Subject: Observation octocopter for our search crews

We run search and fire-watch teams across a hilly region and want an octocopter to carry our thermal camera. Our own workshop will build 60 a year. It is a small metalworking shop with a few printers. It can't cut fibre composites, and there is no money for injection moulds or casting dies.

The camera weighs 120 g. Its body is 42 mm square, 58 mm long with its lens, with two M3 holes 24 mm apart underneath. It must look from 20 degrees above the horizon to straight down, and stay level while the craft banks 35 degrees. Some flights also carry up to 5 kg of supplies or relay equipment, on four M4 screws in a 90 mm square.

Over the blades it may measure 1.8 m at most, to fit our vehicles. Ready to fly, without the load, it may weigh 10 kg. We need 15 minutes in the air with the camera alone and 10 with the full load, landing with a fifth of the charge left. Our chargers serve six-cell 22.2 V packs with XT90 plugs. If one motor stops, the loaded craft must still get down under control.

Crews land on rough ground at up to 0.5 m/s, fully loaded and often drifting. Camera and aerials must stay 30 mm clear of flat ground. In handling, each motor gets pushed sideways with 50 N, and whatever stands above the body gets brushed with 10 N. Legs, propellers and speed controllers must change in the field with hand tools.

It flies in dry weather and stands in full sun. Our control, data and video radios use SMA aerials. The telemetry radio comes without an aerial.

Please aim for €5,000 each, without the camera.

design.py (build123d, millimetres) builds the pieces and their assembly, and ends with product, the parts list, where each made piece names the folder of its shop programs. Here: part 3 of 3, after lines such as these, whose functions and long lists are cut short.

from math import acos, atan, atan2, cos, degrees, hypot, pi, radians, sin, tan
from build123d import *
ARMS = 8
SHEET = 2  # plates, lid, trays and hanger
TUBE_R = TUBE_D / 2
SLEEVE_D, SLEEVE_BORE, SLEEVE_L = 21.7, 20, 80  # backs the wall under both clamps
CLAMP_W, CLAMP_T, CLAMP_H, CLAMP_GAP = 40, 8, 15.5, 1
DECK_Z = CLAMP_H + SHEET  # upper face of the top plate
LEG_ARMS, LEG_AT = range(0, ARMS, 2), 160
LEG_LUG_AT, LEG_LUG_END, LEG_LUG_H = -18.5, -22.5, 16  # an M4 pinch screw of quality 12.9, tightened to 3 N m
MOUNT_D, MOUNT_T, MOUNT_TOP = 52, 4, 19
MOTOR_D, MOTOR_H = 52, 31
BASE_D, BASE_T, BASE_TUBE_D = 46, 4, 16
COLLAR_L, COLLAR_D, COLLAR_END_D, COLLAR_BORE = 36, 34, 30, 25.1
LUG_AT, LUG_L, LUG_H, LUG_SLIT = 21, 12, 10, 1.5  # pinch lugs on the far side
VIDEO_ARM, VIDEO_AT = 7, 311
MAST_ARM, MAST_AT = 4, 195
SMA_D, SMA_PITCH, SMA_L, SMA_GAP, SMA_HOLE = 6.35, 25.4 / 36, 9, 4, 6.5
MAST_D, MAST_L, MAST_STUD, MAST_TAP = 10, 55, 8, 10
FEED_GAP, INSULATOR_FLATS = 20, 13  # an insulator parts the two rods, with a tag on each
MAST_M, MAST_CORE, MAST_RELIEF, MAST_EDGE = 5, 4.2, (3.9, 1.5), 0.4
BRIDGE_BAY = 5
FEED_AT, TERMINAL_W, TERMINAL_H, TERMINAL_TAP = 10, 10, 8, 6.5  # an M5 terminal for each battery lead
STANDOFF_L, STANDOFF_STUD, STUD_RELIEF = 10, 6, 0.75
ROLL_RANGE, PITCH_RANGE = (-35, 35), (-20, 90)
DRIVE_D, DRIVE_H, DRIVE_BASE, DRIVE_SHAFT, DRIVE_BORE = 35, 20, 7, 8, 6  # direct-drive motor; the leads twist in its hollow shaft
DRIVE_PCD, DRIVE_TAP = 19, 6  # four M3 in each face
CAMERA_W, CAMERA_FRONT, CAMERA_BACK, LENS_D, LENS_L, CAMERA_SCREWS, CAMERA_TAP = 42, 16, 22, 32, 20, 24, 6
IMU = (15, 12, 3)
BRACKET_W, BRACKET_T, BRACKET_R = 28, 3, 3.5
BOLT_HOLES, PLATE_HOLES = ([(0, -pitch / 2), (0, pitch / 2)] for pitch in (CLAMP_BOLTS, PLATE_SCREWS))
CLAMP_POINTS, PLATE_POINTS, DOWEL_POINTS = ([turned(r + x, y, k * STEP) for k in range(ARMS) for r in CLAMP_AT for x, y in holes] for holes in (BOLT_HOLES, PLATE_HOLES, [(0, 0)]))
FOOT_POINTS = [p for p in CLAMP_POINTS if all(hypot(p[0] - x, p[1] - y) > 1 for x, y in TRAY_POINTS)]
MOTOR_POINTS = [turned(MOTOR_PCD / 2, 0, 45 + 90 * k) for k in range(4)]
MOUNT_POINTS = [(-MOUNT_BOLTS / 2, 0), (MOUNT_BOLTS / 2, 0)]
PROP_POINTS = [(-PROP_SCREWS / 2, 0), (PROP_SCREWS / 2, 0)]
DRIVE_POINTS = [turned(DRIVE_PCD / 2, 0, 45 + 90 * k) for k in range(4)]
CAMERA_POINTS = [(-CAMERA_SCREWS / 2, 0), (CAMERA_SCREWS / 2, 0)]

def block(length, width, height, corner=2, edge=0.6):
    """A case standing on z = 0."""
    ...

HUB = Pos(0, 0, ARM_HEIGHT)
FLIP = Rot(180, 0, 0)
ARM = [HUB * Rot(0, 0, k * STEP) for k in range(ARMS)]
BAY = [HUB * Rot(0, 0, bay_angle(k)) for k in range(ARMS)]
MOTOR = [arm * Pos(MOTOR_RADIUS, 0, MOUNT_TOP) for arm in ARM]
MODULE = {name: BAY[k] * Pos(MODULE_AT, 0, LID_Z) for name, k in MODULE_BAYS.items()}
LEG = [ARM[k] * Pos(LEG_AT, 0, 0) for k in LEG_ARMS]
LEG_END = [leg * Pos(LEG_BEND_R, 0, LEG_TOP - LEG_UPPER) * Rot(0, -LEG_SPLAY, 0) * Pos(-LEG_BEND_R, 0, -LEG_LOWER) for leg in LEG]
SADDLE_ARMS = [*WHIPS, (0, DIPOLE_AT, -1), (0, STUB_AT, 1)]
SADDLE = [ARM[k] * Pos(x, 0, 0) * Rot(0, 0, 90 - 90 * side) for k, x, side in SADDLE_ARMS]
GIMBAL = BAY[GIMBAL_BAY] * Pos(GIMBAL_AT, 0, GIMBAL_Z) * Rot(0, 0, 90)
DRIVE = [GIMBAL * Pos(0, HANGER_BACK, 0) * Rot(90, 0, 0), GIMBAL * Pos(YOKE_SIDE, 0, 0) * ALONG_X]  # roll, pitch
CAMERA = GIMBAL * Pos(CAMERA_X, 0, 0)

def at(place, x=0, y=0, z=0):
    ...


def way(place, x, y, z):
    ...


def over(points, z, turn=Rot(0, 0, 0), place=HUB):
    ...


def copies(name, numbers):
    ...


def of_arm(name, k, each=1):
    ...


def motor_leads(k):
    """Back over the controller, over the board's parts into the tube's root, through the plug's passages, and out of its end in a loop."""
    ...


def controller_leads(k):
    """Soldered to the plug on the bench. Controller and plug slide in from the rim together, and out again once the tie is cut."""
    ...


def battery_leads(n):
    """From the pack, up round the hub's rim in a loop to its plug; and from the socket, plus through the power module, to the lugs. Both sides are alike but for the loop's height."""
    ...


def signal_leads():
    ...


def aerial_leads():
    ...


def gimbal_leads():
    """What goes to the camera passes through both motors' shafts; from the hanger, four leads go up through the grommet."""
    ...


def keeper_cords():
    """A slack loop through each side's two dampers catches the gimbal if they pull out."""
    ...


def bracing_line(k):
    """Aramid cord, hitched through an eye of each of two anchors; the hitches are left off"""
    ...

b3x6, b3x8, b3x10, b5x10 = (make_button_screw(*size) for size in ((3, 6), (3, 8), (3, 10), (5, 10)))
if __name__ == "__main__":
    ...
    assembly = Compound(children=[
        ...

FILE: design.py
        *[place * b3x8 for place in over(CAMERA_POINTS, -CAMERA_W / 2 - BRACKET_T, FLIP, CAMERA)],  # Camera screw
        CAMERA * Pos(0, 0, CAMERA_W / 2) * block(*IMU, 1, 0.4),  # Attitude sensor-1
    ])

    UP, DOWN = [0, 0, 1], [0, 0, -1]
    BLACK, ALUMINIUM = "black anodised", "aluminium 6061-T6"
    MOTOR_NAME = "brushless outrunner motor 4414, 360 KV, 22.2 V, 30 A, shaft 6 with 4 mm pilot, N42SH magnets"
    DRIVE_NAME = "brushless gimbal motor 35 x 20, direct drive, hollow shaft, 26 V 0.6 A, 0.07 N m"
    COLLARS = (("Mast foot-1", MAST_ARM, MAST_AT), ("Aerial collar-1", VIDEO_ARM, VIDEO_AT))
    FIXED_PARTS = (("Motor base", 1), ("Motor stator", 1), ("Motor winding", 1), ("Motor bearing outer ring", 2))
    TURNING_PARTS = (("Motor bearing inner ring", 2), ("Motor shaft", 1), ("Motor clip", 1), ("Motor bell", 1), ("Motor magnets", 1))

    def made(folder, material=ALUMINIUM, finish=BLACK, **more):
        return {"folder": folder, "material": material, "finish": finish, **more}

    def unit(name, material, grams, finish="black plastic", **more):
        return {"bought": name, "material": material, "finish": finish, "grams": grams, **more}

    def standard(name):
        return {"bought": name, "finish": "blackened steel"}

    def threads(d, points, z0, z1, male=False):
        return [{"male": male, "d": d, "pitch": {3: 0.5, 4: 0.7, 5: 0.8, SMA_D: round(SMA_PITCH, 3), 7: 0.75}[d], "from": [x, y, z0], "to": [x, y, z1]} for x, y in points]

    def parts(kinds, k):
        return [copy for name, each in kinds for copy in of_arm(name, k, each)]

    def propeller(k):
        return f"Propeller {('CCW', 'CW')[k % 2]}-{k // 2 + 1}"

    def put(names, direction=None, travel=30):
        step = {"put": [names] if isinstance(names, str) else names}
        return {**step, "from": direction, "travel": travel} if direction else step

    def tied(names):
        return {"put": names, "in_place": "tied"}

    def arm_steps(k):
        outward, inward = way(ARM[k], 1, 0, 0), way(ARM[k], -1, 0, 0)
        motor = [put(parts(FIXED_PARTS + TURNING_PARTS, k)), put(of_arm("Motor mount", k), DOWN), put(of_arm("Motor screw", k, 4), DOWN)]
        arm = [put(of_arm("Arm tube", k))]
        for n, (collar, collar_arm, x) in enumerate(COLLARS):
            if collar_arm == k:
                keel, other = (UP, DOWN) if n == 0 else (DOWN, UP)
                arm += [put(f"@collar {n + 1}", inward, x), put(copies("Pinch screw", [n]), keel), put(copies("Pinch nut", [n]), other)]
        if k in LEG_ARMS:
            arm += [put(of_arm("Leg collar", LEG_ARMS.index(k)), inward, LEG_AT), put(of_arm("Collar screw", LEG_ARMS.index(k)), UP)]
        arm += [put(of_arm("Tube sleeve", k), inward, SLEEVE_L + 10), put(of_arm("Tube plug", k), outward, 60),
                put(of_arm("Line anchor", k), DOWN), tied(of_arm("Anchor tie", k, 2))]
        for n, (saddle_arm, x, side) in enumerate(SADDLE_ARMS):
            if saddle_arm == k:
                arm += [put(f"@saddle {n + 1}", DOWN), tied(of_arm("Saddle tie", n, 2))]
        arm += [put(f"@motor {k + 1}", UP, 40), put(of_arm("Saddle washer", k, 2), DOWN), put(of_arm("Mount screw", k, 2), DOWN, 45)]
        return [{"group": f"motor {k + 1}", "steps": motor}, {"group": f"arm {k + 1}", "steps": arm},
                put(f"@arm {k + 1}", UP, 80), put(of_arm("Clamp cap", k, 2), UP), put(of_arm("Clamp bolt", k, 4), UP)]

    def leg_steps(n):
        return [{"group": f"leg {n + 1}", "steps": [put(of_arm("Landing leg", n)), put(of_arm("Landing foot", n), way(LEG_END[n], 0, 0, -1))]},
                put(f"@leg {n + 1}", DOWN), put(of_arm("Leg bolt", n), way(LEG[n], 0, 1, 0)), put(of_arm("Leg nut", n), way(LEG[n], 0, -1, 0))]

    sma_plug = threads(SMA_D, [(0, 0)], SMA_GAP, SMA_L)
    left, right, ahead, behind = (way(GIMBAL, *axis) for axis in ((-1, 0, 0), (1, 0, 0), (0, -1, 0), (0, 1, 0)))
    on_lid = [*(f"{name}-1" for name in MODULE), *copies("Regulator", 2), "Buzzer-1"]
    tie_unit = unit("cable tie 3.6 x 140, nylon, 180 N", "pa66", 0.7, flexible=True)

    product = {
        "name": "Octocopter reconnaissance drone",
        "yearly": 60,
        "pieces": {
            "Lower plate": made("lower_plate"),
            "Top plate": made("top_plate"),
            "Tube clamp": made("tube_clamp", threads=threads(3, BOLT_HOLES, CLAMP_H, CLAMP_GAP / 2)),
            "Clamp cap": made("clamp_cap", threads=threads(3, PLATE_HOLES, CLAMP_H, CLAMP_H / 2)),
            "Arm tube": made("arm_tube"),
            "Tube sleeve": made("tube_sleeve"),
            "Tube plug": made("tube_plug"),
            "Motor mount": made("motor_mount", threads=threads(4, MOUNT_POINTS, MOUNT_TOP, TUBE_R)),
            "Leg collar": made("leg_collar", threads=threads(4, [(0, LEG_LUG_AT)], -LUG_SLIT / 2, -LEG_LUG_H / 2)),
            "Landing leg": made("landing_leg"),
            "Propeller cap": made("propeller_cap"),
            "Line anchor": made("line_anchor", "ASA", "black plastic"),
            "Battery tray": made("battery_tray"),
            "Grip pad": made("grip_pad", "rubber EPDM", "black rubber"),
            "Plug holder": made("plug_holder", "ASA", "black plastic"),
            "Hatch lid": made("hatch_lid"),
            "Controller deck": made("controller_deck"),
            "Cover": made("cover", "ASA", "#1d2220 plastic"),
            "Distribution board": made("distribution_board", "FR4", "#14351f plastic"),
            "Aerial saddle": made("aerial_saddle", "ASA", "black plastic"),
            "Aerial collar": made("aerial_collar", "ASA", "black plastic"),
            "Mast foot": made("mast_foot", "ASA", "black plastic"),
            "Aerial bridge": made("aerial_bridge", "PETG", "#a9a572 plastic"),
            "Mast rod": made("mast_rod", threads=threads(5, [(0, 0)], -MAST_RELIEF[1], -MAST_STUD, True) + threads(5, [(0, 0)], MAST_L, MAST_L - MAST_TAP)),
            "Aerial ring": made("aerial_ring", "aluminium 7075-T6"),
            "Gimbal hanger": made("gimbal_hanger", "aluminium 5052-H32"),
            "Roll yoke": made("roll_yoke", "aluminium 5052-H32"),
            "Camera cradle": made("camera_cradle", "aluminium 5052-H32"),
            "Motor base": unit(MOTOR_NAME, "aluminium 7075", 21, BLACK, threads=threads(3, MOTOR_POINTS, 0, BASE_T)),
            "Motor stator": unit(MOTOR_NAME, "electrical steel", 76, "#3f6b3a paint"),
            "Motor winding": unit(MOTOR_NAME, "copper", 39, "copper"),
            "Motor bearing outer ring": unit(MOTOR_NAME, "bearing steel", 1.8, "steel"),
            "Motor bearing inner ring": unit(MOTOR_NAME, "bearing steel", 0.9, "steel"),
            "Motor shaft": unit(MOTOR_NAME, "hardened shaft steel", 7, "steel"),
            "Motor clip": unit(MOTOR_NAME, "spring steel", 0.3, "blackened steel"),
            "Motor bell": unit(MOTOR_NAME, "aluminium and steel", 60, BLACK, threads=threads(3, PROP_POINTS, MOTOR_H, MOTOR_H - 5)),
            "Motor magnets": unit(MOTOR_NAME, "neodymium", 17, "nickel"),
            "Propeller CCW": unit("carbon propeller 17 x 5.8 inch, anticlockwise", "carbon fibre laminate", 30),
            "Propeller CW": unit("carbon propeller 17 x 5.8 inch, clockwise", "carbon fibre laminate", 30),
            "Speed controller": unit("brushless speed controller 40 A, 26 V, with heat sink and 3.5 mm motor sockets", "circuit board and aluminium", 26),
            "Controller socket": unit("XT60I board socket, lying, 60 A, with signal pin", "pa66", 4, "#d9a90f plastic"),
            "Controller plug": unit("XT60I cable plug, 60 A, with signal pin", "pa66", 4, "#d9a90f plastic"),
            "Battery": unit("lithium polymer battery 6S 22.2 V 9 Ah 25C, with balance socket", "lithium polymer", 1250, "#2c3322 plastic"),
            "Battery strap": unit("hook-and-loop battery strap 16 x 350", "fabric", 6, "black fabric"),
            "Battery socket": unit("XT90 panel socket, 90 A, 120 A peak", "pa66", 11),
            "Battery plug": unit("XT90-S anti-spark cable plug, 90 A, 120 A peak", "pa66", 9),
            "Board terminal": unit("board screw terminal M5, 10 x 10, nine reflow pins, 85 A continuous", "brass, tinned", 6, "tinned",
                                   threads=threads(5, [(0, 0)], TERMINAL_H, TERMINAL_H - TERMINAL_TAP)),
            "Battery lug": unit("bare ring terminal 6 mm2, M5", "copper, tinned", 2.2, "tinned"),
            "Power module": unit("Hall current sensor module 150 A, 5 V", "abs", 9),
            "Flight controller": unit("flight controller 50 x 50, 5 V 2 W, with gyroscopes, accelerometers, barometer, two supply inputs and current-limited ports", "abs", 40),
            "Data link": unit("data link modem 5 V 2 W", "aluminium", 14),
            "Receiver": unit("diversity radio receiver 5 V 0.5 W", "abs", 9),
            "Regulator": unit("step-down regulator module 26 V to 5 V 3 A", "aluminium", 7),
            "Telemetry radio": unit("telemetry radio 5 V 1 W", "abs", 12),
            "Standby receiver": unit("standby radio receiver 5 V 0.5 W", "abs", 9),
            "Video transmitter": unit("video transmitter 22.2 V 3 W, with a 5 V outlet for its camera", "aluminium", 16),
            "Satellite receiver": unit("satellite receiver with compass 5 V 0.5 W", "abs", 32),
            "Compass stalk": unit("satellite receiver mast 105 mm, with foot and head", "pa6, glass-filled", 9),
            "Buzzer": unit("buzzer 12 mm, 5 V 0.15 W", "abs", 2),
            "Arming button": unit("momentary push button 7 mm, 30 V 0.5 A", "brass and pa66", 3, threads=threads(7, [(0, 0)], 4, -SHEET, True)),
            "Button nut": unit("thin nut M7 x 0.75, 9 across flats", "brass", 0.5, "nickel", threads=threads(7, [(0, 0)], 0, 2)),
            "Receiver aerial": unit("rod aerial 110 mm, SMA plug", "tpe over brass", 8, threads=sma_plug),
            "Video aerial": unit("sleeve dipole aerial 110 mm, SMA plug", "tpe over brass", 10, threads=sma_plug),
            "Dipole aerial": unit("dipole aerial 56 mm, SMA plug", "tpe over brass", 7, threads=sma_plug),
            "Stub aerial": unit("stub aerial 44 mm, SMA plug", "tpe over brass", 9, threads=sma_plug),
            "Tail whip": unit("whip aerial 150 mm, SMA plug", "tpe over steel wire", 7, threads=sma_plug),
            "Aerial jack": unit("SMA bulkhead jack, angled, crimp, 1/4-36", "brass", 4.5, "brass", threads=threads(SMA_D, [(0, 0)], SMA_L, -SHEET, True)),
            "Jack nut": unit("SMA panel nut 1/4-36, 8 across flats", "brass", 0.4, "brass", threads=threads(SMA_D, [(0, 0)], 0, 2)),
            "Mast insulator": unit("insulating standoff M5 x 20, male-female, 13 across flats", "pa6, glass-filled, with brass inserts", 7,
                                   threads=threads(5, [(0, 0)], 0, -MAST_STUD, True) + threads(5, [(0, 0)], FEED_GAP, FEED_GAP + 1 - MAST_TAP)),
            "Camera": unit("thermal camera 640 x 512, 19 mm lens, 5 V 1.5 W", "aluminium", 120, BLACK, threads=threads(3, CAMERA_POINTS, -CAMERA_W / 2, CAMERA_TAP - CAMERA_W / 2)),
            "Gimbal stator": unit(DRIVE_NAME, "aluminium, electrical steel and copper", 29, BLACK, threads=threads(3, DRIVE_POINTS, 0, DRIVE_TAP)),
            "Gimbal rotor": unit(DRIVE_NAME, "aluminium, steel and neodymium", 21, BLACK, threads=threads(3, DRIVE_POINTS, DRIVE_H, DRIVE_H - DRIVE_TAP)),
            "Gimbal controller": unit("two-axis brushless gimbal controller 30 x 30, 26 V, 1.5 A a motor", "circuit board and abs", 11),
            "Attitude sensor": unit("gyroscope and accelerometer module for a gimbal controller, 5 V 0.05 W", "circuit board", 1),
            "Lid grommet": unit("rubber grommet for a 25 mm hole, 25 x 19, 2 mm panel", "rubber", 2.99, "black rubber", flexible=True),
            "Grommet": unit("rubber grommet for a 12 mm hole, 12 x 8, 2 mm panel", "rubber", 0.95, "black rubber", flexible=True),
            "Landing foot": unit("push-on rubber ferrule for 14 mm tube, ball end 18, with steel washer, 65 Shore A", "rubber EPDM", 4.3, "black rubber"),
            "Lead bush": unit("flanged plain bush 6 x 8 x 4, flange 12, plastic", "filled pa6 with solid lubricant", 0.22, "dark grey plastic"),
            "Deck damper": unit("snap-in damper ball 17 x 15 for 25 g, 0.4 N/mm", "silicone", 1.8, "black rubber"),
            "Gimbal damper": unit("snap-in damper ball 17 x 15 for 100 g, 1.2 N/mm", "silicone", 1.8, "black rubber"),
            "Tray standoff": unit("male-female hexagon standoff M3 x 10 + 6, 5.5 across flats, brass", "brass", 2.23, "brass",
                                  threads=threads(3, [(0, 0)], -STUD_RELIEF, -STANDOFF_STUD, True) + threads(3, [(0, 0)], STANDOFF_L, STANDOFF_L - STANDOFF_STUD)),
            "Cover standoff": unit("hexagon standoff M3 x 10, female-female, 5.5 across flats, brass", "brass", 1.8, "brass",
                                   threads=threads(3, [(0, 0)], 0, STANDOFF_L / 2) + threads(3, [(0, 0)], STANDOFF_L, STANDOFF_L / 2)),
            "Lock washer": unit("spring lock washer M5, DIN 127 B, 5.1 x 9.2 x 1.2", "zinc steel", 0.364, "zinc steel"),
            "Saddle washer": unit("saddle washer M4 for 25 mm tube", "aluminium", 0.7, BLACK),
            "Solder tag": unit("solder tag M5, straight", "brass, tinned", 0.2, "tinned"),
            "Anchor tie": tie_unit,
            "Saddle tie": tie_unit,
            "Bridge tie": tie_unit,
            "Controller tie": tie_unit,
            "Aerial insert": {"bought": "INSERT M5x8"},
            "Clinch nut": {"bought": "CLINCH M3"},
            "Carrier nut": {"bought": "CLINCH M4"},
            "Board standoff": {"bought": "STANDOFF M3x8"},
            "Dowel": {"bought": "ISO2338 3x8"},
            "Clamp pin": {"bought": "ISO2338 3x6"},
            # Screws and studs that have no locknut or lock washer go in with medium thread locker
            **{name: standard("ISO10511 M3") for name in ("Holder nut", "Pinch nut", "Stalk nut", "Leg nut")},
            **{name: standard("ISO7380 M3x6") for name in ("Tray screw", "Lid screw", "Cover screw", "Board screw", "Hanger screw")},
            **{name: standard("ISO7380 M3x8") for name in ("Clamp screw", "Plate screw", "Yoke screw", "Cradle screw", "Camera screw")},
            **{name: standard("ISO7380 M3x10") for name in ("Propeller screw", "Stalk screw")},
            "Clamp bolt": standard("ISO4762 M3x20"),
            "Leg bolt": standard("ISO4762 M3x25"),
            "Collar screw": standard("ISO4762 M4x16"),
            "Holder bolt": standard("ISO4762 M3x40"),
            "Terminal screw": {"bought": "ISO4762 M5x8", "finish": "zinc steel"},
            "Mount screw": standard("ISO4762 M4x35"),
            "Motor screw": standard("ISO4762 M3x8"),
            "Pinch screw": standard("ISO4762 M3x16"),
            "Ring screw": standard("ISO7380 M5x10"),
        },
        "bodies": {
            "frame": ["Lower plate-1"],
            **{f"rotor {k + 1}": parts(TURNING_PARTS + (("Propeller cap", 1), ("Propeller screw", 2)), k) + [propeller(k)] for k in range(ARMS)},
            "yoke": ["Gimbal rotor-1", "Roll yoke-1", "Gimbal stator-2", *copies("Yoke screw", 8), *copies("Lead bush", range(1, 4))],
            "camera": ["Gimbal rotor-2", "Camera cradle-1", "Camera-1", "Attitude sensor-1", "Lead bush-5", *copies("Cradle screw", 4), *copies("Camera screw", 2)],
        },
        "joins": [
            *[[f"{name}-{k + 1}", f"Tube clamp-{2 * k + n}", "press"] for k in range(ARMS) for n, name in ((1, "Dowel"), (2, "Clamp pin"))],
            *[[f"Clamp cap-{n + 1}", f"Arm tube-{n // 2 + 1}", "clamp"] for n in range(2 * ARMS)],
            *[[f"{name}-{k + 1}", f"Arm tube-{k + 1}", "glue"] for k in range(ARMS) for name in ("Tube sleeve", "Tube plug")],
            *[[f"Anchor tie-{n + 1}", f"{name}-{n // 2 + 1}", "tie"] for n in range(2 * ARMS) for name in ("Arm tube", "Line anchor")],
            *[[f"Saddle tie-{n + 1}", other, "tie"] for n in range(2 * len(SADDLE)) for other in (f"Aerial saddle-{n // 2 + 1}", f"Arm tube-{SADDLE_ARMS[n // 2][0] + 1}")],
            *[[f"Bridge tie-{n + 1}", other, "tie"] for n in range(4) for other in ("Aerial bridge-1", f"Arm tube-{BRIDGE_BAY + 1 + n // 2}")],
            *[[f"Controller tie-{k + 1}", other, "tie"] for k in range(ARMS) for other in (f"Speed controller-{k + 1}", "Lower plate-1")],
            # The straps close by hook and loop
            *[[f"Battery strap-{n + 1}", f"{name}-{n // 2 + 1}", "tie"] for n in range(4) for name in ("Battery", "Battery tray")],
            *[[copy, "Distribution board-1", "solder"] for copy in copies("Controller socket", ARMS) + copies("Board terminal", 4)],
            # Plugs hold by their sprung contacts and pull out by hand
            *[[f"Controller plug-{k + 1}", f"Controller socket-{k + 1}", "press"] for k in range(ARMS)],
            *[[f"Battery plug-{n}", f"Battery socket-{n}", "press"] for n in (1, 2)],
            *[[f"Grip pad-{n}", f"Battery tray-{n}", "glue"] for n in (1, 2)],
            *[[copy, "Lower plate-1", "press"] for copy in copies("Board standoff", 4) + copies("Carrier nut", 4)],
            *[[nut, "Top plate-1", "press"] for nut in copies("Clinch nut", 4)],
            # The knurled insert is melted in with a hot tip
            ["Aerial insert-1", "Mast foot-1", "press"],
            *[[collar, f"Arm tube-{k + 1}", "clamp"] for collar, k, x in COLLARS],
            *[[f"Leg collar-{n}", f"Arm tube-{k + 1}", "clamp"] for n, k in enumerate(LEG_ARMS, 1)],
            *[[f"Landing foot-{n}", f"Landing leg-{n}", "press"] for n, k in enumerate(LEG_ARMS, 1)],
            *[[damper, other, "snap"] for damper in copies("Deck damper", 4) for other in ("Hatch lid-1", "Controller deck-1")],
            *[[damper, other, "snap"] for damper in copies("Gimbal damper", 4) for other in ("Lower plate-1", "Gimbal hanger-1")],
            *[[copy, other, "glue"] for copy, other in zip(copies("Lead bush", 5), ("Gimbal hanger-1", *["Roll yoke-1"] * 3, "Camera cradle-1"))],
            # These sit on thin heat-conducting tape
            *[[copy, "Hatch lid-1", "glue"] for copy in on_lid],
            ["Gimbal controller-1", "Gimbal hanger-1", "glue"],
            # These sit on double-sided foam tape
            *[[copy, "Top plate-1", "glue"] for copy in copies("Power module", 2)],
            ["Flight controller-1", "Controller deck-1", "glue"],
            ["Satellite receiver-1", "Compass stalk-1", "glue"],
            ["Attitude sensor-1", "Camera-1", "glue"],
        ],
        "joints": [
            *[{"name": f"rotor {k + 1}", "type": "hinge", "on": "frame", "moves": f"rotor {k + 1}", "at": at(MOTOR[k], 0, 0, MOTOR_H / 2), "axis": UP} for k in range(ARMS)],
            {"name": "camera roll", "type": "hinge", "on": "frame", "moves": "yoke", "at": at(DRIVE[0], 0, 0, DRIVE_BASE), "axis": behind, "range": list(ROLL_RANGE)},
            {"name": "camera pitch", "type": "hinge", "on": "yoke", "moves": "camera", "at": at(DRIVE[1], 0, 0, DRIVE_BASE), "axis": right, "range": list(PITCH_RANGE)},
        ],
        # A rotor gives 34 N at 6,360 rpm and 0.76 N m; hover takes 12 N and 0.27 N m, or 18 N and 0.40 N m with the rated load.
        # The gimbal hangs balanced and holds roll and pitch by the sensor on the camera; the craft yaws to pan.
        "drives": [
            *[{"joint": f"rotor {k + 1}", "by": [f"Motor stator-{k + 1}", f"Motor magnets-{k + 1}"], "rated": 0.45, "peak": 0.76, "speed": 6360 * 6} for k in range(ARMS)],
            *[{"joint": f"camera {axis}", "by": [f"Gimbal stator-{n}", f"Gimbal rotor-{n}"], "rated": 0.03, "peak": 0.07, "speed": 300} for n, axis in ((1, "roll"), (2, "pitch"))],
        ],
        # The rated load bolts to the four carrier nuts, just inside the inner clamps, and hangs between the packs, behind the gimbal.
        "tools": [{"on": "Lower plate-1", "at": at(HUB, 0, 0, -DECK_Z), "payload_kg": 5}, {"on": "Camera-1", "at": at(CAMERA, 0, -CAMERA_FRONT - LENS_L, 0), "payload_kg": 0}],
        "balances": True,
        # Rails and what they feed:
        # 22.2 V, 38 A in hover, 70 A with the rated load, 240 A in bursts: two 6S 9 Ah packs in parallel, each by 10 AWG leads, an XT90 plug, a Hall
        #   power module and two bolted lugs to the board. Like every flight battery they have no cut-out, and the rail no fuse, which could open in
        #   flight: it is shut in between plate and lid, and the flight controller watches its voltage and current and sounds the buzzer.
        #   Each motor (30 A peak): a 40 A speed controller, by three 16 AWG leads inside its arm. Each controller: an XT60I socket of the board,
        #   by two 14 AWG leads and its throttle lead. The motors have no brakes or encoders.
        # 22.2 V, four outlets of the board, each with a 2 A fuse and two 22 AWG leads: regulator 1; regulator 2; the video transmitter (0.2 A), which feeds
        #   the camera; the gimbal controller (1.2 A peak), which drives the roll and the pitch motor and reads the attitude sensor, each by its own lead.
        # 5 V, 1.4 A: either 3 A regulator alone, by its own input, feeds the flight controller, and through its current-limited ports the four radios, the
        #   satellite receiver, the power modules and the buzzer. Gimbal controller and video transmitter take only signals from it.
        # Stop: the arming button, on an input of the flight controller, cuts all eight throttle signals; the battery plugs cut the supply.
        "cables": [
            *[lead for k in range(ARMS) for lead in (*motor_leads(k), *controller_leads(k), *bracing_line(k))],
            *battery_leads(0), *battery_leads(1), *signal_leads(), *aerial_leads(), *gimbal_leads(), *keeper_cords(),
        ],
        "order": [
            put("Lower plate-1"),
            put(copies("Board standoff", 4), DOWN), put(copies("Carrier nut", 4), UP),
            put(copies("Gimbal damper", 4), DOWN), put("Grommet-1", UP),
            {"group": "lower clamps", "steps": [put(copies("Tube clamp", 2 * ARMS)), put(copies("Dowel", ARMS) + copies("Clamp pin", ARMS), DOWN)]},
            put("@lower clamps", UP, 40), put(copies("Clamp screw", len(FOOT_POINTS)), DOWN), put(copies("Tray standoff", 8), DOWN),
            {"group": "board", "steps": [put("Distribution board-1"), put(copies("Board terminal", 4), UP), put(copies("Controller socket", ARMS), UP)]},
            put("@board", UP, 40), put(copies("Board screw", 4), UP),
            *[put(of_arm("Speed controller", k) + of_arm("Controller plug", k), way(BAY[k], 1, 0, 0), 110) for k in range(ARMS)],
            tied(copies("Controller tie", ARMS)),
            *[{"group": f"saddle {n}", "steps": [put(f"Aerial saddle-{n}"), put(f"Aerial jack-{n}", UP), put(f"Jack nut-{n}", DOWN)]} for n in range(1, len(SADDLE) + 1)],
            {"group": "collar 1", "steps": [put("Mast foot-1"), put("Aerial insert-1", UP)]},
            {"group": "collar 2", "steps": [put("Aerial collar-1"), {"put": ["Aerial jack-5"], "path": [[0, 0, 19.5], way(ARM[VIDEO_ARM], -COLLAR_L, 0, 0)]}, put("Jack nut-5", DOWN)]},
            *[step for k in range(ARMS) for step in arm_steps(k)],
            {"group": "top deck", "steps": [
                put("Top plate-1"),
                put(copies("Clinch nut", 4), DOWN),
                put(copies("Cover standoff", 4), UP), put(copies("Cover screw", 4), DOWN), put(copies("Power module", 2), UP),
                put("Arming button-1", DOWN, 40), put("Button nut-1", UP), put("Aerial jack-6", DOWN), put("Jack nut-6", UP),
                put(copies("Plug holder", 2), UP, 40), put(copies("Battery socket", 2), UP), put(copies("Holder bolt", 4), UP, 50), put(copies("Holder nut", 4), DOWN),
                put("Compass stalk-1", UP, 60), put(copies("Stalk screw", 2), UP), put(copies("Stalk nut", 2), DOWN)]},
            put("@top deck", UP, 80), put(copies("Plate screw", len(PLATE_POINTS)), UP),
            put(copies("Battery lug", 4), UP), put(copies("Lock washer", 4), UP), put(copies("Terminal screw", 4), UP),
            {"group": "lid", "steps": [
                put("Hatch lid-1"), put(copies("Lid grommet", 2), UP), put(copies("Deck damper", 4), UP), put(on_lid, UP),
                put("Controller deck-1", UP), put("Flight controller-1", UP)]},
            put("@lid", UP, 60), put(copies("Lid screw", 4), UP, 50),
            put(copies("Battery tray", 2), DOWN), put(copies("Tray screw", 8), DOWN), put(copies("Grip pad", 2), DOWN),
            {"group": "gimbal", "steps": [
                put("Gimbal hanger-1"),
                put(["Gimbal stator-1", "Gimbal rotor-1"], ahead, 90), put([*copies("Hanger screw", 4), "Lead bush-1"], behind), put("Gimbal controller-1", behind),
                put("Roll yoke-1", ahead, 70), put([*copies("Yoke screw", 4), "Lead bush-2"], ahead, 70),
                put(["Gimbal stator-2", "Gimbal rotor-2"], right, 80), put(copies("Yoke screw", range(4, 8)) + copies("Lead bush", (2, 3)), left),
                put("Camera cradle-1", right, 60), put([*copies("Cradle screw", 4), "Lead bush-5"], right, 60),
                put("Camera-1", ahead, 60), put(copies("Camera screw", 2), DOWN), put("Attitude sensor-1", ahead, 50)]},
            put("@gimbal", DOWN, 60),
            *[step for n in range(len(LEG)) for step in leg_steps(n)],
            put("Aerial bridge-1", UP), tied(copies("Bridge tie", 4)),
            put([*copies("Receiver aerial", 2), "Dipole aerial-1", "Stub aerial-1", "Video aerial-1"], DOWN),
            put("Mast rod-1", UP, 40), put("Solder tag-1", UP), put("Mast insulator-1", UP), put("Solder tag-2", UP), put("Mast rod-2", UP),
            put("Aerial ring-1", UP), put("Ring screw-1", UP),
            put("Cover-1", UP, 170), put(copies("Cover screw", range(4, 8)), UP, 60), put("Satellite receiver-1", UP), put("Tail whip-1", UP),
            put([propeller(k) for k in range(ARMS)], UP), put(copies("Propeller cap", ARMS), UP), put(copies("Propeller screw", 2 * ARMS), UP),
            put(copies("Battery", 2), DOWN, 90), tied(copies("Battery strap", 4)),
            put(copies("Battery plug", 2), UP),
        ],
        "show": [
            {"move": {**{f"rotor {k + 1}": (-1) ** k * turns * 360 for k in range(ARMS)}, "camera roll": roll, "camera pitch": pitch}, "seconds": 1.5, "steady": True}
            for turns, roll, pitch in ((1, 0, 45), (4, 30, 90), (8, -30, 60), (12, 0, 0))
        ],
        "spec": {
            "grams": 9700, "volts": 22.2,
            "loads": [*({"on": f"Motor mount-{k + 1}", "newtons": 34, "way": UP, "at": at(MOTOR[k])} for k in (0, 1)),
                      {"on": "Carrier nut-1", "newtons": 49, "way": DOWN},  # the whole rated load on one nut
                      {"on": "Landing leg-1", "newtons": 450, "way": UP, "at": at(LEG_END[0])},  # a landing at 0.5 m/s with the rated load, on two opposite legs
                      {"on": "Landing leg-2", "newtons": 503, "way": way(LEG[1], 0.45, 0, 0.9), "at": at(LEG_END[1])}],  # the same landing, drifting sideways
        },
    }
